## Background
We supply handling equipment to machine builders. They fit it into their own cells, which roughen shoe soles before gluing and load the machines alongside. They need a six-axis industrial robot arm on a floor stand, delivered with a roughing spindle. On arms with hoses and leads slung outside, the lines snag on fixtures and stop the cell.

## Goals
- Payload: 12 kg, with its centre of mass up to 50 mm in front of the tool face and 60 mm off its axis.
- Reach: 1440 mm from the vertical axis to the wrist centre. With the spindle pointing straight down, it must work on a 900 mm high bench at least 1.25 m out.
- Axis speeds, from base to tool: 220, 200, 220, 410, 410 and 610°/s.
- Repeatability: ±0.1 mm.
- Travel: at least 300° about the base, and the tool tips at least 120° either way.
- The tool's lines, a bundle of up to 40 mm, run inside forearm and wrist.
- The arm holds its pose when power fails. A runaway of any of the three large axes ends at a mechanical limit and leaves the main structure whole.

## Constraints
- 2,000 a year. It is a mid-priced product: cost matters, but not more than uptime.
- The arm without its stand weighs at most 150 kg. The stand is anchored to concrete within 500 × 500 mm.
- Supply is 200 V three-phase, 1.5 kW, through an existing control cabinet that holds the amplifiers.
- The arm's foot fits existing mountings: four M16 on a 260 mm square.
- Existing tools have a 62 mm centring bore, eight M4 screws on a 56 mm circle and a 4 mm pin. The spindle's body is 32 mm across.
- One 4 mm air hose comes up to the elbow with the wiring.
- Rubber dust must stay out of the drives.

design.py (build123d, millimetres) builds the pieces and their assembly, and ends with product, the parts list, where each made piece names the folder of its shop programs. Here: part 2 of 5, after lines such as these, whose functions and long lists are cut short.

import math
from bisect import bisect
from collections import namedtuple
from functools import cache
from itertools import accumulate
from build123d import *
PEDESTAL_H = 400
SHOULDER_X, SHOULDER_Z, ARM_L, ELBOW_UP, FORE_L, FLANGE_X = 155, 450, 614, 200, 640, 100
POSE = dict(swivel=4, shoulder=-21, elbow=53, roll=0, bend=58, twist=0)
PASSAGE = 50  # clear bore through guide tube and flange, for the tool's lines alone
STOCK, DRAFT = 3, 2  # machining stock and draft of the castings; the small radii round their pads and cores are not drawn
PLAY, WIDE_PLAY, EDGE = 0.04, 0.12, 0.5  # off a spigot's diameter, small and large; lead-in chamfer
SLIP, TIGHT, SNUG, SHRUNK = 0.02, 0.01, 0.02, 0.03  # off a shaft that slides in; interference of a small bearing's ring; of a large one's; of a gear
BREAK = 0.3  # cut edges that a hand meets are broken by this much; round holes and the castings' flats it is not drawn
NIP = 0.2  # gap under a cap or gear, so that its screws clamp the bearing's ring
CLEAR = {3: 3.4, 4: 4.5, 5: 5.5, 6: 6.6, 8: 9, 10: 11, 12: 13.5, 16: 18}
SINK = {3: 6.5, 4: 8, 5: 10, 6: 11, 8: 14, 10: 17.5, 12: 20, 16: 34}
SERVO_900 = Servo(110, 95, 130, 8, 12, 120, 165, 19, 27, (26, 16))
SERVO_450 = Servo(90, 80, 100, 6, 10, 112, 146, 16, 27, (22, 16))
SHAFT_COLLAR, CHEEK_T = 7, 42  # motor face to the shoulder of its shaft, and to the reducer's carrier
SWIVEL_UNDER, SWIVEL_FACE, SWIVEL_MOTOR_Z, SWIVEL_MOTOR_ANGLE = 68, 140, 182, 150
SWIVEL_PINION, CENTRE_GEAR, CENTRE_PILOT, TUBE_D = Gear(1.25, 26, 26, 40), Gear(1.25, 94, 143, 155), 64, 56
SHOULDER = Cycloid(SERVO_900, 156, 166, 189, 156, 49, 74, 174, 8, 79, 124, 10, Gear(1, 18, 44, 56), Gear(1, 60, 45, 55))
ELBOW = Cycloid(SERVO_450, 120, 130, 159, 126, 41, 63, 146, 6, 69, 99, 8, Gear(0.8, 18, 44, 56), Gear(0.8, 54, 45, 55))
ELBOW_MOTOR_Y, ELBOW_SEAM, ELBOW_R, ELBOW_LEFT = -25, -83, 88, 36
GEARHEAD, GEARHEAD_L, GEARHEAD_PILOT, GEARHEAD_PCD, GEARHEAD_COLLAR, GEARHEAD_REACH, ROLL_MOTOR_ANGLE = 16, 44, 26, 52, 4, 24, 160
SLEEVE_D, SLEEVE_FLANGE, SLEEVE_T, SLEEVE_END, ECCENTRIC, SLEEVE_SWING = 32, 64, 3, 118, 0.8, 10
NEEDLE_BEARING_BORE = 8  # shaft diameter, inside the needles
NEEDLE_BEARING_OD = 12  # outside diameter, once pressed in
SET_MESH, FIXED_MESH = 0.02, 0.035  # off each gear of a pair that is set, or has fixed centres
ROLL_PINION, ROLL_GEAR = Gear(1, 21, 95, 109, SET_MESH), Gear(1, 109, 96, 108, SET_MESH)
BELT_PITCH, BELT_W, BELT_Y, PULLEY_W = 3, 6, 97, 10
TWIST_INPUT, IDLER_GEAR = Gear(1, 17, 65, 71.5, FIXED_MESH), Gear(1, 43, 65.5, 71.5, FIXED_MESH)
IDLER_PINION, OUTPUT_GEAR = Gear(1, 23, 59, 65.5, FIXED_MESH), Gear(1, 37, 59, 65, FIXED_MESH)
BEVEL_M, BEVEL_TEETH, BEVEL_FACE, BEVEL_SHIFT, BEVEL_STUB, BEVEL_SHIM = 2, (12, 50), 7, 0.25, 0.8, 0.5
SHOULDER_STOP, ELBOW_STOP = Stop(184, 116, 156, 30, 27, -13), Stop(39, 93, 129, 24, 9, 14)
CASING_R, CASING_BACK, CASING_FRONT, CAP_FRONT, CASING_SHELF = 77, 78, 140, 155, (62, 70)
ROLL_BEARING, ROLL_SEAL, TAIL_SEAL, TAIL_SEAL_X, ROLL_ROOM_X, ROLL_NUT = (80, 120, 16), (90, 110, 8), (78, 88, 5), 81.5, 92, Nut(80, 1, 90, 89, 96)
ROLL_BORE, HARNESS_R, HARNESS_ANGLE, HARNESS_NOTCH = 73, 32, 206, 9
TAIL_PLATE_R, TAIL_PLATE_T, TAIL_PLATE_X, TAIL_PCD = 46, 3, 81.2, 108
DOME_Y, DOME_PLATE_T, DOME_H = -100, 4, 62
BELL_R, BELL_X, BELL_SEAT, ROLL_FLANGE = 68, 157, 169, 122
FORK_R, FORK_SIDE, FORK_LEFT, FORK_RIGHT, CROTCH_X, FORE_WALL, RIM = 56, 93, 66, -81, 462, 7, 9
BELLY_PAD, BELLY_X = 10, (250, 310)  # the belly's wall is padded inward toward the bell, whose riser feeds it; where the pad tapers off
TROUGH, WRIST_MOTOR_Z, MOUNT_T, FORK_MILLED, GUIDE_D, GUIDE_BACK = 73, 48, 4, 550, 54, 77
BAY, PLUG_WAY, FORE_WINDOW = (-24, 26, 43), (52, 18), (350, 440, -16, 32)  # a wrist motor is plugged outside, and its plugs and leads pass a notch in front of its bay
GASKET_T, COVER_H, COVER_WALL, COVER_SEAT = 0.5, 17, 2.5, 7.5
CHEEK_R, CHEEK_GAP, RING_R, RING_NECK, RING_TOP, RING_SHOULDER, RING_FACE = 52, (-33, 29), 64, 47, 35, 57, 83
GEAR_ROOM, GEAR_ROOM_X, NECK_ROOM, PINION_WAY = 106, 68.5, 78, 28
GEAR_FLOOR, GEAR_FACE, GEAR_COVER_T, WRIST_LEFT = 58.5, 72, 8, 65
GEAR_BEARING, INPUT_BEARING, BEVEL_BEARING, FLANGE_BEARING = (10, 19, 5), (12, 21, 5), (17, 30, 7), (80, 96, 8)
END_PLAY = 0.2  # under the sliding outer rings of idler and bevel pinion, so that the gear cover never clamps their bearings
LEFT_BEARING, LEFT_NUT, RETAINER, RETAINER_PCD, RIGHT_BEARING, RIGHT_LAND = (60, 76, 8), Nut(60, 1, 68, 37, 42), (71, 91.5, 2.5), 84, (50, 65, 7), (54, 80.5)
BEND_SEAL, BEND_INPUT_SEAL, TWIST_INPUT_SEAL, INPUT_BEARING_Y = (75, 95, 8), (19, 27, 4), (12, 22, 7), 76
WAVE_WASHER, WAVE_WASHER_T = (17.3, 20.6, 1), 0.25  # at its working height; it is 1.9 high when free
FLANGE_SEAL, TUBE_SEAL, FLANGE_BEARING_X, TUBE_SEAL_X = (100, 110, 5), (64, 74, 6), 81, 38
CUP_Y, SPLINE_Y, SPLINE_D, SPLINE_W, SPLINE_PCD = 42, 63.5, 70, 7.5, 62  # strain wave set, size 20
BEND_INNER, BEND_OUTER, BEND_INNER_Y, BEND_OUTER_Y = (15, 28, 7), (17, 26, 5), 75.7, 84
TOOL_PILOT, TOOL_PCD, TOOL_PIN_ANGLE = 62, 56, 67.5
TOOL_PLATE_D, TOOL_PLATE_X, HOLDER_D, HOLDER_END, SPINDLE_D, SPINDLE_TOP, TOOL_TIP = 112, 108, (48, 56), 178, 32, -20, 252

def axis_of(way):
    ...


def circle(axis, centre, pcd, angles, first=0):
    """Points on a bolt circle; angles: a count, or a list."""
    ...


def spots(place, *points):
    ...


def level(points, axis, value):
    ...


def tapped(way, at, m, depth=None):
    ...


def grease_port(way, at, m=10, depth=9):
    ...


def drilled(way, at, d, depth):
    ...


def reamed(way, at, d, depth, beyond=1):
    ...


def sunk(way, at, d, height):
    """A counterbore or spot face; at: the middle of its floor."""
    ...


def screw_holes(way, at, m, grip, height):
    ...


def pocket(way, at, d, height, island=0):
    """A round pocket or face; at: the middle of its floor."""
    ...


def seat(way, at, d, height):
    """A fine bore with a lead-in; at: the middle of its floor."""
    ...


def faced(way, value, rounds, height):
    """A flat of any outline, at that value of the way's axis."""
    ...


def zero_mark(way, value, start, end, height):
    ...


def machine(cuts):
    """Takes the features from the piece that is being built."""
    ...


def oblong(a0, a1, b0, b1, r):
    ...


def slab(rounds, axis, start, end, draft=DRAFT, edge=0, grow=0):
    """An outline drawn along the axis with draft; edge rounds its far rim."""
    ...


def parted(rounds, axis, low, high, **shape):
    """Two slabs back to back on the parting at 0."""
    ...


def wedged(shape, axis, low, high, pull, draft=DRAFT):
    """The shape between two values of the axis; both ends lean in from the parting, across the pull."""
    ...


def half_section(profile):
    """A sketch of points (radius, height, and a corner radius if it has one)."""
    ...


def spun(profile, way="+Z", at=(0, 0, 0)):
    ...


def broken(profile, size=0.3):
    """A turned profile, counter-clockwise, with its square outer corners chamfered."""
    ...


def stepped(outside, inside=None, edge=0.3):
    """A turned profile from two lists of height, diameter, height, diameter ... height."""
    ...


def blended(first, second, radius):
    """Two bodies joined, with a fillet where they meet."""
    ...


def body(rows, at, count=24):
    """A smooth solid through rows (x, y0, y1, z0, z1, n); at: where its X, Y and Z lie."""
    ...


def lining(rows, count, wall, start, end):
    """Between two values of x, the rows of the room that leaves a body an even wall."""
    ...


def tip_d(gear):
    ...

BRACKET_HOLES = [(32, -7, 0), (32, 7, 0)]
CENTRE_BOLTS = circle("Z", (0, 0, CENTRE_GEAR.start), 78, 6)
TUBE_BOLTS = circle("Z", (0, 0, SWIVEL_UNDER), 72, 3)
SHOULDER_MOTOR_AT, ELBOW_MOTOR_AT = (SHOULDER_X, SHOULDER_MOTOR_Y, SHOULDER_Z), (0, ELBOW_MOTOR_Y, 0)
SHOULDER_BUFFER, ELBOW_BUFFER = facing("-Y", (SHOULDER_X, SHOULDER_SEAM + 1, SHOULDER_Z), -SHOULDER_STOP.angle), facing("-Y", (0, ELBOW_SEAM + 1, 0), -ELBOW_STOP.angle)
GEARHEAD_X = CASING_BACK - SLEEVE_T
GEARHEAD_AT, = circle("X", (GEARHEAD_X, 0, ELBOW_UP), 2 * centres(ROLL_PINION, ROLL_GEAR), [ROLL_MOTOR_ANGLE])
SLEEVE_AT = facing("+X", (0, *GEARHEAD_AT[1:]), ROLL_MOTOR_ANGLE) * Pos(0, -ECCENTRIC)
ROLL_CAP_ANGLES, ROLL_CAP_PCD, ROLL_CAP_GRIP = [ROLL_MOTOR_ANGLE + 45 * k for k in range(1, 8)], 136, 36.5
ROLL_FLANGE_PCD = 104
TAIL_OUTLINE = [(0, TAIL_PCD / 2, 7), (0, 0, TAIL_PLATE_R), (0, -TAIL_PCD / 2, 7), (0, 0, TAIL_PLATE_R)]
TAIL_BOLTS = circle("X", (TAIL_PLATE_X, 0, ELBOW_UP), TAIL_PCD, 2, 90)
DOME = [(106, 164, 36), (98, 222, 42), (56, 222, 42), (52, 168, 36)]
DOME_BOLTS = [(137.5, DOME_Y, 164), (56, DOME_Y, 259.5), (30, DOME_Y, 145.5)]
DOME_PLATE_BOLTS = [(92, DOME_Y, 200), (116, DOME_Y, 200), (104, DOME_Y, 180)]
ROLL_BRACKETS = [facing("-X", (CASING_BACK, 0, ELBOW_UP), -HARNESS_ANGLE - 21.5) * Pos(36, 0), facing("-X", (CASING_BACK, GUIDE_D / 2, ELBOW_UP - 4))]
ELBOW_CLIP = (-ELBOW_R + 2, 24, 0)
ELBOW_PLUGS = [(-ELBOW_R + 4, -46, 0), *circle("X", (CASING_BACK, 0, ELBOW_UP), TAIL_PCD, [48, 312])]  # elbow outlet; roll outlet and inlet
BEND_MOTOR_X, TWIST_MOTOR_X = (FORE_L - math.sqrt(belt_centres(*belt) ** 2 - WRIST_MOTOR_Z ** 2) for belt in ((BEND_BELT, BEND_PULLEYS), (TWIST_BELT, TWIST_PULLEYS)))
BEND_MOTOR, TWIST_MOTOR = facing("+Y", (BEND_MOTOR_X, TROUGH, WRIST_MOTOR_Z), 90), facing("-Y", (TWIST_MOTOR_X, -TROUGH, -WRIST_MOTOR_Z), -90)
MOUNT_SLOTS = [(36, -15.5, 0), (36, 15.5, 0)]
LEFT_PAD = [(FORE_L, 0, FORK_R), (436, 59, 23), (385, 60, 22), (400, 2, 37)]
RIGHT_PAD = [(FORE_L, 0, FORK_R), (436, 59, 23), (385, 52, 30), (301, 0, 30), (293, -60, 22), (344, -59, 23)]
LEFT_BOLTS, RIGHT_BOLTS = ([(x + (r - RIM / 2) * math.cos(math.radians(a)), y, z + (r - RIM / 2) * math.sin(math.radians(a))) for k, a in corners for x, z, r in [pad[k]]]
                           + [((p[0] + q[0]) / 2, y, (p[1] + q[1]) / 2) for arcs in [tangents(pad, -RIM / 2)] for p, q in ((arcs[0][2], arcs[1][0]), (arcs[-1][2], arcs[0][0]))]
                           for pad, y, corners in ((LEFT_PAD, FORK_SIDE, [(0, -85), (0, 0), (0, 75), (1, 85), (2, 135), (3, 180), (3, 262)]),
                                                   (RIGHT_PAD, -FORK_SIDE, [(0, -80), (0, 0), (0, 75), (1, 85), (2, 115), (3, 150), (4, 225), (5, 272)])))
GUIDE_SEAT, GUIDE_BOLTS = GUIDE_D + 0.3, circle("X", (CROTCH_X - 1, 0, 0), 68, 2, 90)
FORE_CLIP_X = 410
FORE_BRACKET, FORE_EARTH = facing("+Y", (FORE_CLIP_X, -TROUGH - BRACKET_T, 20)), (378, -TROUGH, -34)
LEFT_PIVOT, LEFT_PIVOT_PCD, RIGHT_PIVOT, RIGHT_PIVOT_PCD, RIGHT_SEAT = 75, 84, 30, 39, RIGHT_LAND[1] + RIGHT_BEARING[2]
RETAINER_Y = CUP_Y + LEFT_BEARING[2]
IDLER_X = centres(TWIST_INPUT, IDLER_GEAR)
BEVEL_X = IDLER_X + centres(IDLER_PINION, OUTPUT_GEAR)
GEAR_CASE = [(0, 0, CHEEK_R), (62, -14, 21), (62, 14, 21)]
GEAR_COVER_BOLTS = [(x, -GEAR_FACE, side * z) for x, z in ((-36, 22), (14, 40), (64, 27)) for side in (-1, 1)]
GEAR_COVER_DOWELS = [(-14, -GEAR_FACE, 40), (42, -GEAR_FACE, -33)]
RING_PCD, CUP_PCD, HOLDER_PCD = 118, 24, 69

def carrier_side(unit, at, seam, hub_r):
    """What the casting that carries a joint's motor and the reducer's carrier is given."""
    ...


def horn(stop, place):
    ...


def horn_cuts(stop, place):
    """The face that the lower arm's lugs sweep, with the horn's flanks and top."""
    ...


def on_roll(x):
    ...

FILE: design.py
ELBOW_CUTS = [*carrier_side(ELBOW, ELBOW_MOTOR_AT, ELBOW_SEAM, ELBOW_R),
              *horn_cuts(ELBOW_STOP, ELBOW_BUFFER), zero_mark("-Y", ELBOW_SEAM + 11, (0, 7 - ELBOW_R), (0, -2 - ELBOW_R), 11),
              faced("-Y", DOME_Y, oblong(66, 146, 136, 270, 12), 5), tapped("-Y", DOME_PLATE_BOLTS, 4),
              pocket("+X", on_roll(CASING_FRONT), 2 * CASING_R + 8, 9), seat("+X", on_roll(CASING_FRONT - ROLL_BEARING[2] + 2), ROLL_BEARING[1], ROLL_BEARING[2] - 2),
              pocket("+X", on_roll(ROLL_ROOM_X), tip_d(ROLL_GEAR) + 2, 36), pocket("+X", on_roll(ROLL_NUT.start - 1), ROLL_NUT.outside + 2, 5), pocket("+X", on_roll(CASING_BACK - 7), TAIL_SEAL[1] - 4, 18),
              faced("-X", CASING_BACK, oblong(-112, 86, ELBOW_UP - CASING_R - 1, ELBOW_UP + 86, 12), 9),
              faced("-X", TAIL_PLATE_X, [(y, z + ELBOW_UP, r + 0.3) for y, z, r in TAIL_OUTLINE], 4), tapped("-X", TAIL_BOLTS, 4, 6.5),
              seat("-X", on_roll(TAIL_SEAL_X + TAIL_SEAL[2]), TAIL_SEAL[1], TAIL_SEAL_X + TAIL_SEAL[2] - TAIL_PLATE_X),
              seat("-X", *spots(SLEEVE_AT, (0, 0, SLEEVE_END + 5)), SLEEVE_D, SLEEVE_END + 5 - CASING_BACK),
              tapped("-X", circle("X", (CASING_BACK, *GEARHEAD_AT[1:]), GEARHEAD_PCD, 4, ROLL_MOTOR_ANGLE + 45) + [p for b in ROLL_BRACKETS for p in spots(b, *BRACKET_HOLES)], 4),
              *screw_holes("-X", circle("X", on_roll(CASING_FRONT - ROLL_CAP_GRIP), ROLL_CAP_PCD, ROLL_CAP_ANGLES), 5, ROLL_CAP_GRIP, CASING_FRONT - ROLL_CAP_GRIP - CASING_BACK),
              sunk("-X", ELBOW_PLUGS[:1], 18, 6), grease_port("-X", ELBOW_PLUGS), drilled("-X", ELBOW_PLUGS[:1], 5, 58), drilled("-X", ELBOW_PLUGS[1:], 9, 15),
              sunk("-X", [ELBOW_CLIP], 34, 5), tapped("-X", [ELBOW_CLIP], 5)]


@cache
def elbow_skin():
    side = [(0, 0, ELBOW_R), (78, 96, 60), (120, 186, 18), (98, 186, 18), (58, 134, -22)]
    casing = wedged(spun([(0, CASING_BACK - 6), (CASING_R, CASING_BACK - 6, 10), (CASING_R, CASING_FRONT + 6), (0, CASING_FRONT + 6)], "+X", on_roll(0)), "X", CASING_BACK - 5, CASING_FRONT + 5, "Y")
    pad = slab(oblong(CASING_BACK - 7, 134, 140, 260, 12), "Y", 0, DOME_Y - STOCK, edge=5)
    neck = slab(side, "Y", 0, ELBOW_LEFT, edge=9) + slab(side, "Y", 0, ELBOW_SEAM + 1 - STOCK, edge=6)
    shelf = slab(oblong(CASING_BACK + 3, CASING_FRONT - 4, ELBOW_UP + 20, ELBOW_UP + CASING_SHELF[1], 9), "Y", 0, CASING_SHELF[0], edge=6)
    return blended(neck, casing, 6) + pad + shelf + horn(ELBOW_STOP, ELBOW_BUFFER)


@cache
def elbow_rooms():
    """The motor's pocket with the hollow of the neck, and the cored bore of the roll casing."""
    face = ELBOW_MOTOR_Y - CHEEK_T - STOCK
    barrel = spun([(0, -110), (ELBOW.carrier / 2 - STOCK - 1, -110), (ELBOW.carrier / 2 - STOCK, face), (26, face), (27, ELBOW_MOTOR_Y + STOCK), (68, ELBOW_MOTOR_Y + STOCK, 4), (70, ELBOW_LEFT), (69, ELBOW_LEFT + 30), (0, ELBOW_LEFT + 30)], "+Y")
    neck = slab([(40, 30, 20), (76, 34, 20), (106, 98, 18), (40, 74, 18)], "Y", ELBOW_MOTOR_Y + 6, ELBOW_LEFT - 10, edge=6)
    deep = slab([(90, 56, 12), (106, 98, 14), (56, 82, 12)], "Y", 0, ELBOW_SEAM + 20, edge=6)
    casing = spun([(0, 40), (38, 41), (39, ROLL_ROOM_X + STOCK), (52, ROLL_ROOM_X + STOCK, 3), (54, CASING_FRONT + 40), (0, CASING_FRONT + 42)], "+X", on_roll(0))
    return [barrel + neck + deep, casing]


def make_elbow_housing():
    with BuildPart() as elbow:
        add(elbow_skin())
        add(elbow_rooms(), mode=Mode.SUBTRACT)
        machine(ELBOW_CUTS)
    return elbow.part


# ================================================================ forearm
FORE_PLANE = Plane((0, 0, 0), x_dir=(1, 0, 0), z_dir=(0, -1, 0))
FORE_ROWS = [(BELL_X - 5, -BELL_R, BELL_R, -BELL_R, BELL_R, 2), (188, -66, 66, -66, 66, 2), (230, -60, 55, -58, 60, 2.2), (280, -84, 54, -61, 74, 3.4),  # x, bottom, top, left, right, fullness
             (335, -86, 64, -68, 82, 4), (378, -82, 85, -84, 86, 5.5), (435, -77, 86, -88, 88, 6), (520, -70, 75, -88, 88, 6), (FORE_L, -52, 52, -86, 86, 6)]
FORE_CUTS = [faced("+Y", FORK_SIDE, [(x, z, r + 8) for x, z, r in LEFT_PAD], 5), tapped("+Y", LEFT_BOLTS, 4),
             pocket("+Y", (FORE_L, TROUGH, 0), 2 * (FORK_R - RIM), FORK_SIDE - TROUGH), seat("+Y", (FORE_L, FORK_LEFT - 4, 0), LEFT_PIVOT, TROUGH - FORK_LEFT + 4),
             tapped("+Y", circle("Y", (FORE_L, TROUGH, 0), LEFT_PIVOT_PCD, 8, 22.5), 4, 10),
             faced("+Y", TROUGH, oblong(BEND_MOTOR_X - 26, BEND_MOTOR_X + 52, WRIST_MOTOR_Z - 24, WRIST_MOTOR_Z + 24, 12), FORK_SIDE - TROUGH), *[tapped("+Y", [p], 4, 14 if p[2] > WRIST_MOTOR_Z else 10) for p in spots(BEND_MOTOR, *MOUNT_SLOTS)],
             faced("-Y", -FORK_SIDE, [(x, z, r + 8) for x, z, r in RIGHT_PAD], 5), tapped("-Y", RIGHT_BOLTS, 4),
             pocket("-Y", (FORE_L, -RIGHT_SEAT, 0), 2 * (FORK_R - RIM), 6), seat("-Y", (FORE_L, 10 - RIGHT_SEAT, 0), RIGHT_BEARING[1] - SHRUNK, 10),
             faced("-Y", -TROUGH, oblong(TWIST_MOTOR_X - 26, TWIST_MOTOR_X + 52, -WRIST_MOTOR_Z - 24, -WRIST_MOTOR_Z + 24, 12), FORK_SIDE - TROUGH), tapped("-Y", spots(TWIST_MOTOR, *MOUNT_SLOTS), 4, 10),
             faced("-Y", -TROUGH, oblong(FORE_CLIP_X - 16, FORE_CLIP_X + 16, 17, 63, 7), 6), tapped("-Y", level(spots(FORE_BRACKET, *BRACKET_HOLES), "Y", -TROUGH), 4, 10),
             faced("-Y", -TROUGH, oblong(FORE_EARTH[0] - 8, FORE_EARTH[0] + 8, FORE_EARTH[2] - 8, -8, 7), 6), tapped("-Y", [FORE_EARTH], 4, 10),
             *[faced(way, z, oblong(FORK_MILLED, FORE_L + FORK_R + 16, FORK_RIGHT, FORK_LEFT, 12), 76) for way, z in (("+Z", -1), ("-Z", 1))],
             zero_mark("+X", FORE_L + FORK_R - 3, (FORK_LEFT - 4, 0), (FORK_LEFT + 8, 0), 5), zero_mark("-X", BELL_X + 8, (0, BELL_R - 1), (0, BELL_R + 4), 9),
             pocket("+X", (CROTCH_X - 1, 0, 0), 80, 14), seat("+X", (CROTCH_X - 13, 0, 0), GUIDE_SEAT, 12), tapped("+X", GUIDE_BOLTS, 4, 11),
             pocket("-X", (BELL_X, 0, 0), 2 * BELL_R + 12, 6), seat("-X", (BELL_SEAT, 0, 0), ROLL_FLANGE, BELL_SEAT - BELL_X), tapped("-X", circle("X", (BELL_SEAT, 0, 0), ROLL_FLANGE_PCD, 8, 22.5), 6)]


@cache
def forearm_skin():
    side = FORK_SIDE + STOCK
    grow = FORK_SIDE * math.tan(math.radians(1))
    return body(FORE_ROWS, FORE_PLANE, 28) + slab(LEFT_PAD, "Y", 0, side, 1, grow=grow) + slab(RIGHT_PAD, "Y", 0, -side, 1, grow=grow)


@cache
def forearm_troughs():
    """The belt troughs under the two covers."""
    side, floor = FORK_SIDE + STOCK + 1, TROUGH + 2
    deep = [(430, -42, 28), (430, 54, 28), *RIGHT_PAD[2:]]
    return [slab(LEFT_PAD, "Y", side, floor, edge=3, grow=-RIM - 1), slab(RIGHT_PAD, "Y", -side, FORK_RIGHT - 8, edge=3, grow=-RIM - 1), slab(deep, "Y", -side, -floor, edge=3, grow=-RIM - 2)]


@cache
def forearm_room():
    """The hollow with the motors' bays and the window, the passage, and the gap of the fork."""
    inner = TROUGH - FORE_WALL + 1
    pad = lambda x: BELLY_PAD * min(1, max(0, (BELLY_X[1] - x) / (BELLY_X[1] - BELLY_X[0])))
    rows = [(x, z0 + pad(x), z1, max(left, -inner), min(right, inner), n) for x, z0, z1, left, right, n in lining(FORE_ROWS, 28, FORE_WALL + 1, 210, CROTCH_X - 22)]
    hollow = body([(192, -42, 42, -42, 42, 2), *rows, (CROTCH_X - 10, rows[-1][1] + 2, *rows[-1][2:])], FORE_PLANE)
    passage = spun([(0, BELL_X - 45), (38, BELL_X - 44), (38, 200), (PASSAGE / 2 - 1, 210), (PASSAGE / 2 - 1, CROTCH_X + 20), (0, CROTCH_X + 20)], "+X")
    bay = slab(oblong(*BAY[:2], -BAY[2] / 2, BAY[2] / 2, 4), "Z", -112, 8, draft=0) + slab(oblong(0, PLUG_WAY[0], -PLUG_WAY[1] / 2, PLUG_WAY[1] / 2, 6), "Z", -20, 8, draft=0)
    bays = [place * bay for place in (BEND_MOTOR, TWIST_MOTOR)]
    window = slab(oblong(*FORE_WINDOW, 12), "Y", -40, -TROUGH - 8, draft=0)
    left, right = FORK_LEFT - STOCK, FORK_RIGHT + STOCK
    gap = slab([(CROTCH_X + 50, left - 53, 50), (CROTCH_X + 50, right + 53, 50), (545, right + 40, 40), (720, right + 10, 10), (720, left - 10, 10), (545, left - 40, 40)], "Z", -110, 110, draft=0)
    return hollow + passage + bays + window + gap


def make_forearm():
    with BuildPart() as forearm:
        add(forearm_skin())
        for room in (*forearm_troughs(), forearm_room()):
            add(room, mode=Mode.SUBTRACT)
        machine(FORE_CUTS)
    return forearm.part


# ================================================================ wrist body
WRIST_PLUGS = [(0, CUP_Y - 3, CHEEK_R - 2), (0, -(GEAR_FLOOR + GEAR_FACE) / 2, CHEEK_R - 2), (GEAR_ROOM_X + 4.5, 0, RING_R - 2)]  # bend outlet; twist inlet and outlet
BEVEL_BEARING_Y = GEAR_FLOOR - BEVEL_BEARING[2]
GREASE_WAYS = [(47.5, -GEAR_FLOOR, z) for z in (-15.5, 15.5)]  # from the spur gears to the ring gear, past the bevel pinion's bearing
WRIST_CUTS = [faced("+X", RING_FACE, oblong(-86, 76, -72, 72, 30), 8), seat("+X", (RING_FACE - 6, 0, 0), GEAR_ROOM, 6), pocket("+X", (GEAR_ROOM_X, 0, 0), GEAR_ROOM - 0.5, 9.5), pocket("+X", (TUBE_SEAL_X + TUBE_SEAL[2], 0, 0), NECK_ROOM, 27),
              seat("+X", (TUBE_SEAL_X, 0, 0), TUBE_SEAL[1], TUBE_SEAL[2]), pocket("+X", (RING_TOP - 6, 0, 0), TUBE_SEAL[0] + 3, 10), tapped("+X", circle("X", (RING_FACE, 0, 0), RING_PCD, 8, 22.5), 3, 8),
              faced("+Y", WRIST_LEFT, oblong(-60, 94, -60, 60, 30), 8), seat("+Y", (0, WRIST_LEFT - BEND_SEAL[2], 0), BEND_SEAL[1], BEND_SEAL[2]), pocket("+Y", (0, RETAINER_Y - NIP, 0), RETAINER[1] + 0.5, 8),
              seat("+Y", (0, CUP_Y, 0), LEFT_BEARING[1], LEFT_BEARING[2] - NIP), pocket("+Y", (0, LEFT_NUT.start - 1, 0), RETAINER[0], CUP_Y - LEFT_NUT.start + 1, island=32),
              tapped("+Y", circle("Y", (0, RETAINER_Y - NIP, 0), RETAINER_PCD, 8, 22.5), 3, 7),
              seat("+Y", (0, CUP_Y - 5, 0), 16, 5), tapped("+Y", circle("Y", (0, CUP_Y, 0), CUP_PCD, 8), 5, 8.5),
              faced("-Y", -GEAR_FACE, oblong(-60, 94, -60, 60, 30), 8),
              *[pocket("-Y", (x, -GEAR_FLOOR, 0), d, GEAR_FACE - GEAR_FLOOR) for x, d in ((0, 26), (IDLER_X, tip_d(IDLER_GEAR) + 3), (BEVEL_X, tip_d(OUTPUT_GEAR) + 2))],
              *[seat("-Y", (x, width + play - GEAR_FLOOR, 0), d - tight, width + play)
                for x, (_, d, width), tight, play in ((0, GEAR_BEARING, TIGHT, 0), (IDLER_X, GEAR_BEARING, 0, END_PLAY), (BEVEL_X, BEVEL_BEARING, 0, END_PLAY))],
              sunk("-Y", [(0, 6 - GEAR_FLOOR, 0), (IDLER_X, 6 - GEAR_FLOOR, 0)], 16, 1), sunk("-Y", [(BEVEL_X, 4 - NECK_ROOM / 2, 0)], PINION_WAY, 18),
              sunk("-Y", GREASE_WAYS, 7, GEAR_FACE - GEAR_FLOOR), drilled("-Y", GREASE_WAYS, 5, 25),
              tapped("-Y", GEAR_COVER_BOLTS, 4), reamed("-Y", GEAR_COVER_DOWELS, 4, 6), zero_mark("+Y", WRIST_LEFT - 3, (FORK_R - 2, 0), (FORK_R + 12, 0), 4),
              sunk("+Z", WRIST_PLUGS, 10, 4), grease_port("+Z", WRIST_PLUGS, 6, 6), drilled("+Z", WRIST_PLUGS[:2], 4, 18), drilled("+Z", WRIST_PLUGS[2:], 4, 11)]


@cache
def wrist_skin():
    ring = wedged(spun([(0, RING_TOP - 6), (RING_NECK - 1, RING_TOP - 1.5, 7), (RING_NECK + 1, RING_SHOULDER - 2, 7), (RING_R, RING_SHOULDER + 2, 10), (RING_R, RING_FACE + 9), (0, RING_FACE + 9)], "+X"),
                  "X", RING_TOP - 7, RING_FACE + STOCK + 1.5, "Z")
    right = slab(GEAR_CASE, "Y", -20, -90, draft=0) & parted(oblong(-70, 100, -GEAR_FACE - STOCK - 1, CHEEK_GAP[0], 5), "Z", -60, 60)
    left = slab([(0, 0, CHEEK_R), (52, 0, 30)], "Y", 20, 90, draft=0) & parted(oblong(-70, 100, CHEEK_GAP[1], WRIST_LEFT + STOCK + 1, 5), "Z", -60, 60)
    cheeks = [c.fillet(7, [e for e in c.edges() if abs(e.bounding_box().center().Y) < 37 and e.bounding_box().size.Z > 0.1]) for c in (right, left)]
    return ring + cheeks


@cache
def wrist_rooms():
    """The cored rooms of the ring gear, the strain wave set and the spur gears."""
    ring = spun([(0, RING_TOP - 24), (25, RING_TOP - 19), (27, TUBE_SEAL_X + 9), (NECK_ROOM / 2 - STOCK - 1, TUBE_SEAL_X + 9, 3), (NECK_ROOM / 2 - STOCK, GEAR_ROOM_X + STOCK, 3),
                 (GEAR_ROOM / 2 - STOCK - 1, GEAR_ROOM_X + STOCK, 3), (GEAR_ROOM / 2 - STOCK, RING_FACE + 45), (0, RING_FACE + 47)], "+X")
    left = spun([(0, CUP_Y + 2), (35, CUP_Y + 2, 3), (35.5, RETAINER_Y + 2), (42, RETAINER_Y + 2, 3), (44, 110), (0, 112)], "+Y")
    return [ring, left, slab([(0, 0, 35), (58, 0, 17)], "Y", -110, -GEAR_FLOOR - 1.5, edge=3)]


def make_wrist_body():
    with BuildPart() as wrist:
        add(wrist_skin())
        add(wrist_rooms(), mode=Mode.SUBTRACT)
        machine(WRIST_CUTS)
    return wrist.part


# ================================================================ covers
def cover_bodies(which):
    """A domed cover's outside with its brim, and the room in it. The wall turns into the brim with a radius on both sides, and the screws keep flat seats."""
    rounds, way, y, height, edge = COVERS[which]
    out = sum(axis_of(way))
    dome = slab(rounds, "Y", y, y + out * height, 3, edge, grow=-RIM + 0.5)
    room = slab(rounds, "Y", y - out, y + out * (height - COVER_WALL), 3, edge - COVER_WALL, grow=-RIM + 0.5 - COVER_WALL)
    brim, parting = slab(rounds, "Y", y, y + out * COVER_WALL, 3, 1), slab(rounds, "Y", y, y - out * COVER_WALL, 0)
    seats = [spun([(0, COVER_WALL), (COVER_SEAT / 2, COVER_WALL), (COVER_SEAT / 2 + 0.2, COVER_WALL + 1), (0, COVER_WALL + 1)], way, p) for p in level(COVER_BOLTS[which], "Y", y)]
    return blended(brim, dome, COVER_WALL / 2) - seats, blended(parting, room, COVER_WALL)


def cover_holes(way, bolts, y):
    return [spun([(0, -1), (2.6, -1), (2.5, 4), (0, 4)], way, p) for p in level(bolts, "Y", y)]


COVER_Y, DOME_BRIM = FORK_SIDE + GASKET_T, DOME_Y - DOME_PLATE_T
COVERS = {"left": (LEFT_PAD, "+Y", COVER_Y, COVER_H, 6), "right": (RIGHT_PAD, "-Y", -COVER_Y, COVER_H, 6), "elbow": (DOME, "-Y", DOME_BRIM, DOME_H, 22)}
COVER_BOLTS = {"left": LEFT_BOLTS, "right": RIGHT_BOLTS, "elbow": DOME_BOLTS}


def cover_openings(which):
    """Screw holes, and the elbow cover's way for the harness."""
    rounds, way, y, height, edge = COVERS[which]
    holes = cover_holes(way, COVER_BOLTS[which], y)
    return holes + [slab(oblong(95, 123, 110, 153, 6), "Y", y + 1, y - height - 1, 1)] * (which == "elbow")


def make_cover(which):
    outside, room = cover_bodies(which)
    with BuildPart() as cover:
        add(outside)
        add(room, mode=Mode.SUBTRACT)
        add(cover_openings(which), mode=Mode.SUBTRACT)
    return cover.part


def make_left_cover():
    return make_cover("left")


def make_right_cover():
    return make_cover("right")


def make_elbow_cover():
    return make_cover("elbow")


BASE = Pos(0, 0, PEDESTAL_H) * Rot(0, 0, -90)
HEAD = BASE * Rot(0, 0, POSE["swivel"])
ARM = HEAD * Pos(SHOULDER_X, 0, SHOULDER_Z) * Rot(0, POSE["shoulder"], 0)
HOUSING = ARM * Pos(0, 0, ARM_L) * Rot(0, POSE["elbow"], 0)
FORE = HOUSING * Pos(0, 0, ELBOW_UP) * Rot(POSE["roll"], 0, 0)
WRIST = FORE * Pos(FORE_L, 0, 0) * Rot(0, POSE["bend"], 0)
TOOL = WRIST * Rot(POSE["twist"], 0, 0)


# ================================================================ gears and shafts
KEYS = {8: (3, 5.4), 9: (3, 5.9), 10: (3, 6.4), 16: (5, 10.3), 17: (5, 10.8), 19: (6, 12.3), 80: (3, 41.4)}  # DIN 6885: width, and the hub's keyway from the axis; the thin roll shaft has a small key
KEYWAY_END = 25.5  # the blind keyways of the input gears leave 3 mm for the chips
GEAR_RECESS, HOB_ROOM = 4, 4  # for the head of the screw; chamfer that the hob runs out over


def tooth_gaps(gear):
    """What the hob takes from a blank: all that lies outside the 20 degree involute teeth."""
    m, n, angle = gear.module, gear.teeth, math.radians(20)
    base, root, tip = m * n / 2 * math.cos(angle), m * (n / 2 - 1.25), tip_d(gear) / 2 + 0.1
    involute = lambda a: math.tan(a) - a
    half = lambda r: (math.pi * m / 2 - gear.thinned) / (m * n) + involute(angle) - involute(math.acos(min(base / r, 1)))
    at = lambda r, k, side: (r * math.cos(math.tau * k / n + side * half(r)), r * math.sin(math.tau * k / n + side * half(r)), gear.start)
    low, edges = max(base, root), []
    for k in range(n):
        for side in (-1, 1):
            edges.append(Edge.make_three_point_arc(*(at(r, k, side) for r in (low, m * n / 2, tip))))
            edges += [Edge.make_line(at(root, k, side), at(low, k, side))] if low > root else []
        edges += [Edge.make_line(at(tip, k, -1), at(tip, k, 1)), Edge.make_line(at(root, k, 1), at(root, k + 1, -1))]
    return Solid.extrude(Face(Wire.make_circle(tip + 1, Plane.XY.offset(gear.start)), [Wire(edges)]), (0, 0, gear.end - gear.start))


def keyway(bore, start, end):
    width, to = KEYS[bore]
    return Solid.make_box(to, width, end - start, Plane((0, -width / 2, start)))


def key_floor(shaft):
    return shaft / 2 - 0.6 * KEYS[shaft][0]


def key_seat(shaft, start, length=6):
    r = KEYS[shaft][0] / 2
    return faced("+X", key_floor(shaft), [(0, start + r, r), (0, start + length - r, r)], 1.4 * r)


def key_on(shaft, start):
    return Pos(key_floor(shaft), 0, start)


def ring_of(z, pcd, count, first=0):
    return circle("Z", (0, 0, z), pcd, count, first)


def meshed(turn, gear, mate, toward):
    """How far a gear's mate is turned, if it lies at the angle toward."""
    return toward + 180 + (180 - (turn - toward) * gear.teeth) / mate.teeth

def input_profile(gear, servo, neck):
    sleeve, bottom = servo.shaft + 11, servo.reach + 1.5
    outside = (SHAFT_COLLAR, sleeve, bottom + 3, neck) if neck else (SHAFT_COLLAR, sleeve)
    recess = () if neck else (gear.end - GEAR_RECESS, SINK[6])
    profile = stepped((*outside, gear.start, tip_d(gear), gear.end), (SHAFT_COLLAR, servo.shaft, bottom, CLEAR[5], *recess, gear.end), 0)
    if neck:
        profile[1:2] = [(sleeve / 2, bottom + 3 - HOB_ROOM), (sleeve / 2 - HOB_ROOM, bottom + 3)]
    return broken(profile)


# Each ball bearing is pressed by one ring, and slides by the other.
JOURNAL, STUB, COLLAR = GEAR_BEARING[0] + TIGHT, 10 - SLIP / 2, 12.6
# Idler gear and output gear are shrunk on and keyed. The fit alone holds 45 N m, against 6.7 at the peak.
GEAR_SHAFT, GEAR_SHOULDER = BEVEL_BEARING[0], 19.5
GEAR_SEAT = GEAR_SHAFT + TIGHT
GEARS_IN, GEARS_OUT, PULLEY_IN, SHAFT_END = GEAR_FLOOR - GEAR_BEARING[2], GEAR_FACE + GEAR_BEARING[2], BELT_Y - PULLEY_W / 2, 102.7
ROLL_BEARING_X, PULLEY_SEAT, WAVE_HUB = CASING_FRONT + 2 - ROLL_BEARING[2], 96, BEND_INNER_Y
PULLEY_KEY, IDLER_KEY, BEVEL_KEY, WAVE_KEY, ROLL_KEY, IDLER_KEY_L, BEVEL_KEY_L, ROLL_KEY_L = PULLEY_SEAT + 0.2, 65.7, 58.6, 67.5, 102, 5, 6, 20

SWIVEL_INPUT, SHOULDER_INPUT, ELBOW_INPUT = input_profile(SWIVEL_PINION, SERVO_450, 0), input_profile(SHOULDER.pinion, SERVO_900, 15), input_profile(ELBOW.pinion, SERVO_450, 12)
CENTRE_BLANK = stepped((CENTRE_GEAR.start, tip_d(CENTRE_GEAR), CENTRE_GEAR.end), (CENTRE_GEAR.start, CENTRE_PILOT, CENTRE_GEAR.end))
CENTRE_CUTS = [drilled("+Z", level(CENTRE_BOLTS, "Z", CENTRE_GEAR.end), CLEAR[5], 12.5)]
ROLL_HUB, ROLL_STUB = GEARHEAD_X + GEARHEAD_COLLAR, NEEDLE_BEARING_BORE - SLIP / 2
ROLL_PINION_BLANK = stepped((ROLL_HUB, 18, ROLL_PINION.start, tip_d(ROLL_PINION), ROLL_PINION.end, ROLL_STUB, SLEEVE_END), (ROLL_HUB, 10, GEARHEAD_X + GEARHEAD_REACH + 1, CLEAR[4], SLEEVE_END))
ROLL_KEYWAY = (10, ROLL_HUB, GEARHEAD_X + GEARHEAD_REACH - 2)
ROLL_GEAR_BLANK = stepped((ROLL_GEAR.start, tip_d(ROLL_GEAR), ROLL_GEAR.end, 92, ROLL_BEARING_X), (ROLL_GEAR.start, ROLL_BEARING[0], ROLL_BEARING_X))
ROLL_GEAR_KEYWAY = (ROLL_BEARING[0], ROLL_GEAR.start, ROLL_BEARING_X)
INPUT_JOURNAL, INPUT_TRACK = INPUT_BEARING[0] + TIGHT, TWIST_INPUT_SEAL[0] - SLIP
TWIST_INPUT_BLANK = stepped((GEARS_IN, STUB, GEAR_FLOOR, COLLAR, TWIST_INPUT.start, tip_d(TWIST_INPUT), TWIST_INPUT.end, 14, INPUT_BEARING_Y, INPUT_JOURNAL, INPUT_BEARING_Y + INPUT_BEARING[2], INPUT_TRACK, PULLEY_SEAT, STUB, SHAFT_END))
TWIST_INPUT_CUTS = [key_seat(10, PULLEY_KEY), tapped("+Z", [(0, 0, SHAFT_END)], 4)]
IDLER_PINION_BLANK = stepped((GEARS_IN, JOURNAL, GEAR_FLOOR, COLLAR, IDLER_PINION.start, tip_d(IDLER_PINION), IDLER_PINION.end, GEAR_SEAT, IDLER_GEAR.end, COLLAR, GEAR_FACE, JOURNAL, GEARS_OUT))
IDLER_PINION_CUTS = [key_seat(GEAR_SHAFT, IDLER_KEY, IDLER_KEY_L + 2.5)]
IDLER_GEAR_BLANK = stepped((IDLER_GEAR.start, tip_d(IDLER_GEAR), IDLER_GEAR.end), (IDLER_GEAR.start, GEAR_SEAT - SHRUNK, IDLER_GEAR.end))
OUTPUT_GEAR_BLANK = stepped((GEAR_FLOOR, GEAR_SHOULDER, OUTPUT_GEAR.start, tip_d(OUTPUT_GEAR), OUTPUT_GEAR.end), (GEAR_FLOOR, GEAR_SEAT - SHRUNK, OUTPUT_GEAR.end))


def spur_gear(blank, gear, cuts=(), key=None):
    with BuildPart() as wheel:
        revolve(half_section(blank), Axis.Z)
        add(tooth_gaps(gear), mode=Mode.SUBTRACT)
        machine(cuts)
        if key:
            add(keyway(*key), mode=Mode.SUBTRACT)
    return wheel.part


def make_swivel_input_gear():
    return spur_gear(SWIVEL_INPUT, SWIVEL_PINION, key=(SERVO_450.shaft, SHAFT_COLLAR, KEYWAY_END))


def make_shoulder_input_gear():
    return spur_gear(SHOULDER_INPUT, SHOULDER.pinion, key=(SERVO_900.shaft, SHAFT_COLLAR, KEYWAY_END))


def make_elbow_input_gear():
    return spur_gear(ELBOW_INPUT, ELBOW.pinion, key=(SERVO_450.shaft, SHAFT_COLLAR, KEYWAY_END))


def make_centre_gear():
    return spur_gear(CENTRE_BLANK, CENTRE_GEAR, CENTRE_CUTS)


def make_roll_pinion():
    return spur_gear(ROLL_PINION_BLANK, ROLL_PINION, key=ROLL_KEYWAY)


def make_roll_gear():
    return spur_gear(ROLL_GEAR_BLANK, ROLL_GEAR, key=ROLL_GEAR_KEYWAY)


def make_twist_input_pinion():
    return spur_gear(TWIST_INPUT_BLANK, TWIST_INPUT, TWIST_INPUT_CUTS)


def make_idler_pinion():
    return spur_gear(IDLER_PINION_BLANK, IDLER_PINION, IDLER_PINION_CUTS)


def make_idler_gear():
    return spur_gear(IDLER_GEAR_BLANK, IDLER_GEAR, key=(GEAR_SHAFT, IDLER_GEAR.start, IDLER_GEAR.end))


def make_output_gear():
    return spur_gear(OUTPUT_GEAR_BLANK, OUTPUT_GEAR, key=(GEAR_SHAFT, GEAR_FLOOR, OUTPUT_GEAR.end))


BEVEL_CONE = BEVEL_M * math.hypot(*BEVEL_TEETH) / 2
BEVEL_TOE = 1 - BEVEL_FACE / BEVEL_CONE


def on_cone(which, part, height, across=0.0):
    """A point of the bevel pinion (0) or ring (1): part of the way from the apex to the heel, above the pitch cone, and across the tooth."""
    cone = math.atan2(BEVEL_TEETH[which], BEVEL_TEETH[1 - which])
    return (part * (BEVEL_CONE * math.sin(cone) + height * math.cos(cone)), part * across, BEVEL_X * which + part * (BEVEL_CONE * math.cos(cone) - height * math.sin(cone)))


def bevel_tip(which, part):
    return on_cone(which, part, BEVEL_M * (BEVEL_STUB + BEVEL_SHIFT * (1 - 2 * which)))[::2]


def bevel_gap(which):
    """One gap between two teeth: the involute of the back cone, drawn toward the apex."""
    shift, angle = BEVEL_SHIFT * BEVEL_M * (1 - 2 * which), math.radians(20)
    pitch = BEVEL_CONE * BEVEL_TEETH[which] / BEVEL_TEETH[1 - which]
    base, root, tip = pitch * math.cos(angle), pitch + shift - (BEVEL_STUB + 0.2) * BEVEL_M, pitch + shift + (BEVEL_STUB + 0.5) * BEVEL_M
    involute = lambda a: math.tan(a) - a
    half = lambda r: (math.pi * BEVEL_M / 4 - shift * math.tan(angle) + SET_MESH / 2) / pitch - involute(angle) + involute(math.acos(min(base / r, 1)))
    low, wires = max(base, root), []
    for part in (BEVEL_TOE - 0.06, 1.08):
        at = lambda r, side: on_cone(which, part, r * math.cos(half(r)) - pitch, side * r * math.sin(half(r)))
        edges = [Edge.make_three_point_arc(at(low, s), at((low + tip) / 2, s), at(tip, s)) for s in (-1, 1)] + [Edge.make_line(at(r, -1), at(r, 1)) for r in (root, tip)]
        wires.append(Wire(edges + [Edge.make_line(at(root, s), at(low, s)) for s in (-1, 1) if low > root]))
    return Solid.make_loft(wires, ruled=True)


(PINION_TOE, PINION_HEEL), (RING_TOE, RING_HEEL) = ((bevel_tip(k, BEVEL_TOE), bevel_tip(k, 1)) for k in (0, 1))
PINION_BACK, PINION_R, RING_WEB, RING_BACK = 50.4, PINION_WAY / 2 - 0.3, 74, 78.5
BEVEL_PINION_BLANK = broken([(0, PINION_TOE[1]), PINION_TOE, bevel_tip(0, PINION_R / PINION_HEEL[0]), (PINION_R, PINION_BACK),
                             *stepped((PINION_BACK, GEAR_SHOULDER, BEVEL_BEARING_Y, GEAR_SEAT, OUTPUT_GEAR.end, 14, IDLER_GEAR.end, COLLAR, GEAR_FACE, STUB, GEARS_OUT), edge=0)[:-1]])
BEVEL_PINION_CUTS = [key_seat(GEAR_SHAFT, BEVEL_KEY, BEVEL_KEY_L + 2.5)]
BEVEL_RING_BLANK = broken([RING_TOE, RING_HEEL, (RING_HEEL[0], RING_BACK), *stepped((RING_BACK, 85, FLANGE_BEARING_X - BEVEL_SHIM, FLANGE_BEARING[0] - 0.1, FLANGE_BEARING_X), (RING_WEB, TUBE_SEAL[0], FLANGE_BEARING_X), 0), (RING_TOE[0], RING_WEB)])
BEVEL_PCD = 72
BEVEL_RING_CUTS = [tapped("-Z", ring_of(RING_WEB, BEVEL_PCD, 12, 15), 3, 8)]


def bevel_gear(which, blank, cuts):
    with BuildPart() as wheel:
        revolve(half_section(blank), Axis.Z)
        gap = bevel_gap(which)
        with PolarLocations(0, BEVEL_TEETH[which]):
            add(gap, mode=Mode.SUBTRACT)
        machine(cuts)
    return wheel.part


def make_bevel_pinion():
    return bevel_gear(0, BEVEL_PINION_BLANK, BEVEL_PINION_CUTS)


def make_bevel_ring_gear():
    return bevel_gear(1, BEVEL_RING_BLANK, BEVEL_RING_CUTS)


# ================================================================ turned pieces
def groove(inner, outer, start, width):
    return [(inner / 2, start), (outer / 2, start), (outer / 2, start + width), (inner / 2, start + width)]


RELIEF = 2.2  # behind a ring nut's thread


def threaded(nut):
    """A shaft's outline from the lead-in of a ring nut's thread, over its relief, to the start of the seat."""
    crest, root, end = (nut.d - SLIP) / 2, nut.d / 2 - 0.75 * nut.pitch, nut.end - 1
    return [(root, nut.start), (crest, nut.start + crest - root), (crest, end), (root, end), (root, end + RELIEF), (crest, end + RELIEF + 0.4)]


def nut_thread(nut, male):
    return [{"male": male, "d": nut.d, "pitch": nut.pitch, "from": [0, 0, nut.start], "to": [0, 0, nut.end - male]}]


def nut_shape(nut, bore):
    mouth, lead = nut.d / 2 + 0.2, (nut.d - bore) / 2 + 0.2
    outside = stepped((nut.start, nut.outside, nut.end - 0.5, nut.outside - 3, nut.end))[:-2]
    return [*outside, (mouth, nut.end), (bore / 2, nut.end - lead), (bore / 2, nut.start + lead), (mouth, nut.start)]


def nut_slots(nut):
    """Four slots for a castellated socket."""
    return [faced("-Z", (nut.start + nut.end - 1) / 2, [(*a[:2], 2.5), (*b[:2], 2.5)], nut.end - nut.start) for a, b in zip(ring_of(0, nut.outside + 1, 4, 45), ring_of(0, nut.outside + 5, 4, 45))]


TUBE_GROOVES, RING_GROOVE_W = (76, 168), 2.65  # an O-ring at each end of the swivel's grease room
SWIVEL_TUBE = stepped((SWIVEL_UNDER - 4, 80, SWIVEL_UNDER, TUBE_D - 0.2, *(v for z in TUBE_GROOVES for v in (z, TUBE_D - 3.2, z + RING_GROOVE_W, TUBE_D - 0.2)), SWIVEL_MOTOR_Z),
                      (SWIVEL_UNDER - 4, PASSAGE - 2, SWIVEL_MOTOR_Z), 1)
SWIVEL_TUBE_CUTS = [drilled("-Z", level(TUBE_BOLTS, "Z", SWIVEL_UNDER - 4), CLEAR[4], 5)]
ROLL_SHAFT = broken([*stepped((TAIL_SEAL_X + 0.5, TAIL_SEAL[0], ROLL_NUT.start), edge=0)[:2], *threaded(ROLL_NUT)[1:],
                     *stepped((ROLL_NUT.end, ROLL_BEARING[0] - SLIP, ROLL_BEARING_X + ROLL_BEARING[2], ROLL_SEAL[0], CAP_FRONT + 1, ROLL_FLANGE - WIDE_PLAY, BELL_SEAT), (TAIL_SEAL_X + 0.5, ROLL_BORE, BELL_SEAT), 0)[1:]], 0.8)
ROLL_SHAFT_CUTS = [key_seat(ROLL_BEARING[0], ROLL_KEY, ROLL_KEY_L), *screw_holes("-Z", ring_of(BELL_SEAT - 6, ROLL_FLANGE_PCD, 8, 22.5), 6, 6, 7)]
ROLL_CAP = broken(stepped((CASING_FRONT + NIP, 2 * CASING_R, CAP_FRONT - 1, 2 * BELL_R + 4, CAP_FRONT), (CASING_FRONT + NIP, ROLL_BEARING[1], ROLL_BEARING_X + ROLL_BEARING[2], 106, CAP_FRONT - ROLL_SEAL[2], ROLL_SEAL[1], CAP_FRONT), EDGE), BREAK)
ROLL_CAP_CUTS = [tapped("-Z", ring_of(CASING_FRONT + NIP, ROLL_CAP_PCD, ROLL_CAP_ANGLES), 5, 10), zero_mark("+Z", CAP_FRONT - 5, (0, BELL_R - 3), (0, CASING_R + 2), 6)]
SLEEVE, NEEDLE_X, NEEDLE_SEAT = stepped((GEARHEAD_X, SLEEVE_FLANGE, CASING_BACK, SLEEVE_D - SLIP / 2, SLEEVE_END), edge=EDGE), ROLL_PINION.end + 0.5, NEEDLE_BEARING_OD - SNUG
SLEEVE_SLOTS = [[(*spots(Rot(0, 0, swing), p)[0][:2], 2.6) for swing in (-SLEEVE_SWING, SLEEVE_SWING)] for p in circle("Z", (0, ECCENTRIC, 0), GEARHEAD_PCD, 4, 45)]
SLEEVE_CUTS = [seat("-Z", (0, ECCENTRIC, CASING_BACK), GEARHEAD_PILOT, SLEEVE_T), pocket("-Z", (0, ECCENTRIC, NEEDLE_X), tip_d(ROLL_PINION) + 1, NEEDLE_X - GEARHEAD_X),
               reamed("-Z", [(0, ECCENTRIC, NEEDLE_X)], NEEDLE_SEAT, SLEEVE_END - NEEDLE_X + 0.5, beyond=0), drilled("-Z", [(0, SLEEVE_FLANGE / 2 - 4, GEARHEAD_X)], 4, SLEEVE_T + 0.5),
               *[faced("-Z", CASING_BACK + 0.2, slot, SLEEVE_T + 0.4) for slot in SLEEVE_SLOTS], faced("-X", -8, oblong(-22, 22, ROLL_PINION.start - 1, SLEEVE_END + 8, 6.5), 9)]
RIGHT_BACK, RIGHT_GROOVE, LEFT_LIP, LEFT_BACK, HOUSING_END = PULLEY_IN - 1, 75, FORK_LEFT - 0.3, TROUGH + 5, PULLEY_SEAT - 0.5
RIGHT_PIVOT_SHAPE = stepped((GEAR_FACE + 1, RIGHT_PIVOT - SLIP / 2, RIGHT_GROOVE, RIGHT_PIVOT - 3.2, RIGHT_GROOVE + RING_GROOVE_W, RIGHT_PIVOT - SLIP / 2, RIGHT_LAND[1] + NIP, RIGHT_BEARING[0] - SLIP / 2, RIGHT_SEAT, RIGHT_LAND[0], RIGHT_BACK),
                            (GEAR_FACE + 1, INPUT_BEARING[1], INPUT_BEARING_Y + INPUT_BEARING[2] + WAVE_WASHER[2], 17, RIGHT_BACK - TWIST_INPUT_SEAL[2], TWIST_INPUT_SEAL[1], RIGHT_BACK))
RIGHT_PIVOT_CUTS = [*screw_holes("+Z", ring_of(RIGHT_BACK - 4.5, RIGHT_PIVOT_PCD, 4, 45), 4, 5.8, 4.5), tapped("+Z", ring_of(RIGHT_BACK, RIGHT_PIVOT_PCD, 2), 4, 12)]  # screws in the two threads jack the pivot out
LEFT_PIVOT_SHAPE = broken([*threaded(LEFT_NUT), *stepped((CUP_Y, LEFT_BEARING[0] - SLIP, RETAINER_Y, 65, RETAINER_Y + RETAINER[2] + 0.8, BEND_SEAL[0], LEFT_LIP), (LEFT_NUT.start, 54, SPLINE_Y, SPLINE_D, LEFT_LIP), 0)[1:]], EDGE)
LEFT_PIVOT_CUTS = [tapped("+Z", ring_of(SPLINE_Y, SPLINE_PCD, 12), 3, 7)]
HOUSING_LIP = LEFT_LIP + 1.6  # pivot and housing centre on the circular spline and clamp it; their lips squeeze an O-ring round it
INPUT_HOUSING = stepped((HOUSING_LIP, LEFT_PIVOT - SLIP, TROUGH, 93, LEFT_BACK, 36, HOUSING_END),
                        (HOUSING_LIP, SPLINE_D, SPLINE_Y + SPLINE_W, 53, SPLINE_Y + SPLINE_W + 1.5, BEND_INNER[1], BEND_INNER_Y + BEND_INNER[2] + NIP, 24, BEND_OUTER_Y, BEND_OUTER[1],
                         HOUSING_END - BEND_INPUT_SEAL[2], BEND_INPUT_SEAL[1], HOUSING_END))
CIRCLIP_GROOVE = (BEND_OUTER[1] - 1, 26.8, BEND_OUTER_Y + BEND_OUTER[2], 1.3)  # snap ring SB 26, which has no lugs
BEND_INLET_PCD = 44  # the grease gun reaches the inlet through a hole in the pulley
INPUT_HOUSING_CUTS = [drilled("+Z", ring_of(LEFT_BACK, SPLINE_PCD, 12), CLEAR[3], 7.5), grease_port("+Z", ring_of(LEFT_BACK, BEND_INLET_PCD, [195]), 6, 7.5),
                      drilled("+Z", ring_of(LEFT_BACK, LEFT_PIVOT_PCD, 8, 22.5), CLEAR[4], 5.5)]
BEND_SHAFT = stepped((SPLINE_Y + 0.3, 9 - SLIP / 2, WAVE_HUB + NIP, BEND_INNER[0] + TIGHT, BEND_INNER_Y + BEND_INNER[2], BEND_OUTER[0] + TIGHT, BEND_OUTER_Y + BEND_OUTER[2], BEND_INPUT_SEAL[0], PULLEY_SEAT, STUB, SHAFT_END))
BEND_SHAFT_CUTS = [key_seat(9, WAVE_KEY), key_seat(10, PULLEY_KEY), tapped("-Z", [(0, 0, SPLINE_Y + 0.3)], 4), tapped("+Z", [(0, 0, SHAFT_END)], 4)]
CUP_CLAMP = stepped((CUP_Y - 4, 16 - SLIP, CUP_Y + 4, 32, CUP_Y + 9))
CUP_CLAMP_CUTS = [drilled("+Z", ring_of(CUP_Y + 9, CUP_PCD, 8), CLEAR[5], 5.5)]
FLANGE_SPLIT, FLANGE_SHOULDER, FLANGE_RIM = 88, FLANGE_BEARING_X + FLANGE_BEARING[2], 97
TOOL_FLANGE = stepped((TUBE_SEAL_X - 2, TUBE_SEAL[0] - SLIP, FLANGE_BEARING_X + NIP, FLANGE_BEARING[0] - SLIP, FLANGE_SHOULDER, 85, FLANGE_SHOULDER + 2, FLANGE_SEAL[0], FLANGE_RIM, TOOL_PILOT - PLAY, FLANGE_X), (TUBE_SEAL_X - 2, PASSAGE, FLANGE_X), 0.4)
TOOL_PIN = ring_of(FLANGE_X, TOOL_PCD, [TOOL_PIN_ANGLE])
TOOL_FLANGE_CUTS = [*screw_holes("+Z", ring_of(FLANGE_RIM - 3.2, BEVEL_PCD, 12, 15), 3, 12.6, 3.2), tapped("+Z", ring_of(FLANGE_X, TOOL_PCD, 8), 4), reamed("+Z", TOOL_PIN, 4, 6),
                    zero_mark("+Z", FLANGE_RIM - 1.5, (0, FLANGE_SEAL[0] / 2 - 8), (0, FLANGE_SEAL[0] / 2 + 1), 2)]
BEARING_HOUSING = stepped((RING_BACK + 0.5, GEAR_ROOM - SLIP, RING_FACE, 2 * RING_R, FLANGE_SPLIT - NIP), (RING_BACK + 0.5, 91, FLANGE_BEARING_X, FLANGE_BEARING[1], FLANGE_SPLIT - NIP))
BEARING_HOUSING_CUTS = [drilled("+Z", ring_of(FLANGE_SPLIT - NIP, RING_PCD, 8, 22.5), CLEAR[3], 5.5)]
FLANGE_SEAL_X = FLANGE_RIM - 0.5 - FLANGE_SEAL[2]
SEAL_CARRIER = stepped((FLANGE_SPLIT, 2 * RING_R, FLANGE_RIM - 0.5), (FLANGE_SPLIT, FLANGE_BEARING[1], FLANGE_SHOULDER, 91, FLANGE_SEAL_X - 1, 102, FLANGE_SEAL_X, FLANGE_SEAL[1], FLANGE_RIM - 0.5))
SEAL_CARRIER_CUTS = [*screw_holes("+Z", ring_of(FLANGE_SPLIT + 4.5, RING_PCD, 8, 22.5), 3, 4.5, 4), zero_mark("+Z", FLANGE_RIM - 3.5, (0, RING_R - 4), (0, RING_R + 1), 4)]
TOOL_PLATE = stepped((FLANGE_RIM + 0.5, TOOL_PLATE_D, TOOL_PLATE_X), (FLANGE_RIM + 0.5, TOOL_PILOT, FLANGE_X, 40, TOOL_PLATE_X), EDGE)
TOOL_PLATE_CUTS = [*screw_holes("+Z", ring_of(FLANGE_X + 3.5, TOOL_PCD, 8), 4, 3.5, 4.5), tapped("+Z", ring_of(TOOL_PLATE_X, HOLDER_PCD, 4, 22.5), 4, 12),
                   reamed("+Z", level(TOOL_PIN, "Z", TOOL_PLATE_X), 4, 8.5, beyond=0.5), zero_mark("-Z", FLANGE_RIM + 4.5, (0, TOOL_PLATE_D / 2 - 3), (0, TOOL_PLATE_D / 2 + 1), 5)]
HOLDER_FLANGE, HOLDER_WAIST = TOOL_PLATE_X + 4, 150
HOLDER = stepped((TOOL_PLATE_X - 4, 40 - PLAY, TOOL_PLATE_X, 78, HOLDER_FLANGE, HOLDER_D[1], HOLDER_END), (TOOL_PLATE_X - 4, SPINDLE_D, HOLDER_END), EDGE)
HOLDER_GROOVE, PINCH_AT = (HOLDER_D[0], HOLDER_D[1] + 1, HOLDER_FLANGE, HOLDER_WAIST - HOLDER_FLANGE), (21, 7, HOLDER_END - 12)
HOLDER_CUTS = [drilled("-Z", ring_of(TOOL_PLATE_X, HOLDER_PCD, 4, 22.5), CLEAR[4], 4.5), drilled("+Y", [PINCH_AT], CLEAR[4], 7), tapped("+Y", level([PINCH_AT], "Y", 0), 4, 11),
               faced("+Y", PINCH_AT[1], oblong(PINCH_AT[0] - 4, 36, PINCH_AT[2] - 5, PINCH_AT[2] + 5, 4.5), 20), faced("+X", SPINDLE_D / 2 - 0.3, [(0, HOLDER_WAIST - 18, 1.5), (0, HOLDER_END + 2, 1.5)], 13)]
GUIDE_FRONT, GUIDE_FACE = CROTCH_X - 1, CROTCH_X + 2  # the tube walls the passage off from the wrist's motors, belts and harness, and bears the motors' heat
GUIDE_TUBE = stepped((GUIDE_BACK, GUIDE_D, GUIDE_FRONT), (GUIDE_BACK, PASSAGE, GUIDE_FRONT), 0)
MOUTH_OUTSIDE = [(0, GUIDE_FRONT), (38.9, GUIDE_FRONT), (39, GUIDE_FACE), (0, GUIDE_FACE)]
MOUTH_BORE = [(0, GUIDE_FRONT), (PASSAGE / 2, GUIDE_FRONT), (PASSAGE / 2 + 0.1, GUIDE_FACE, 2.5), (30, GUIDE_FACE), (30, GUIDE_FACE + 1), (0, GUIDE_FACE + 1)]
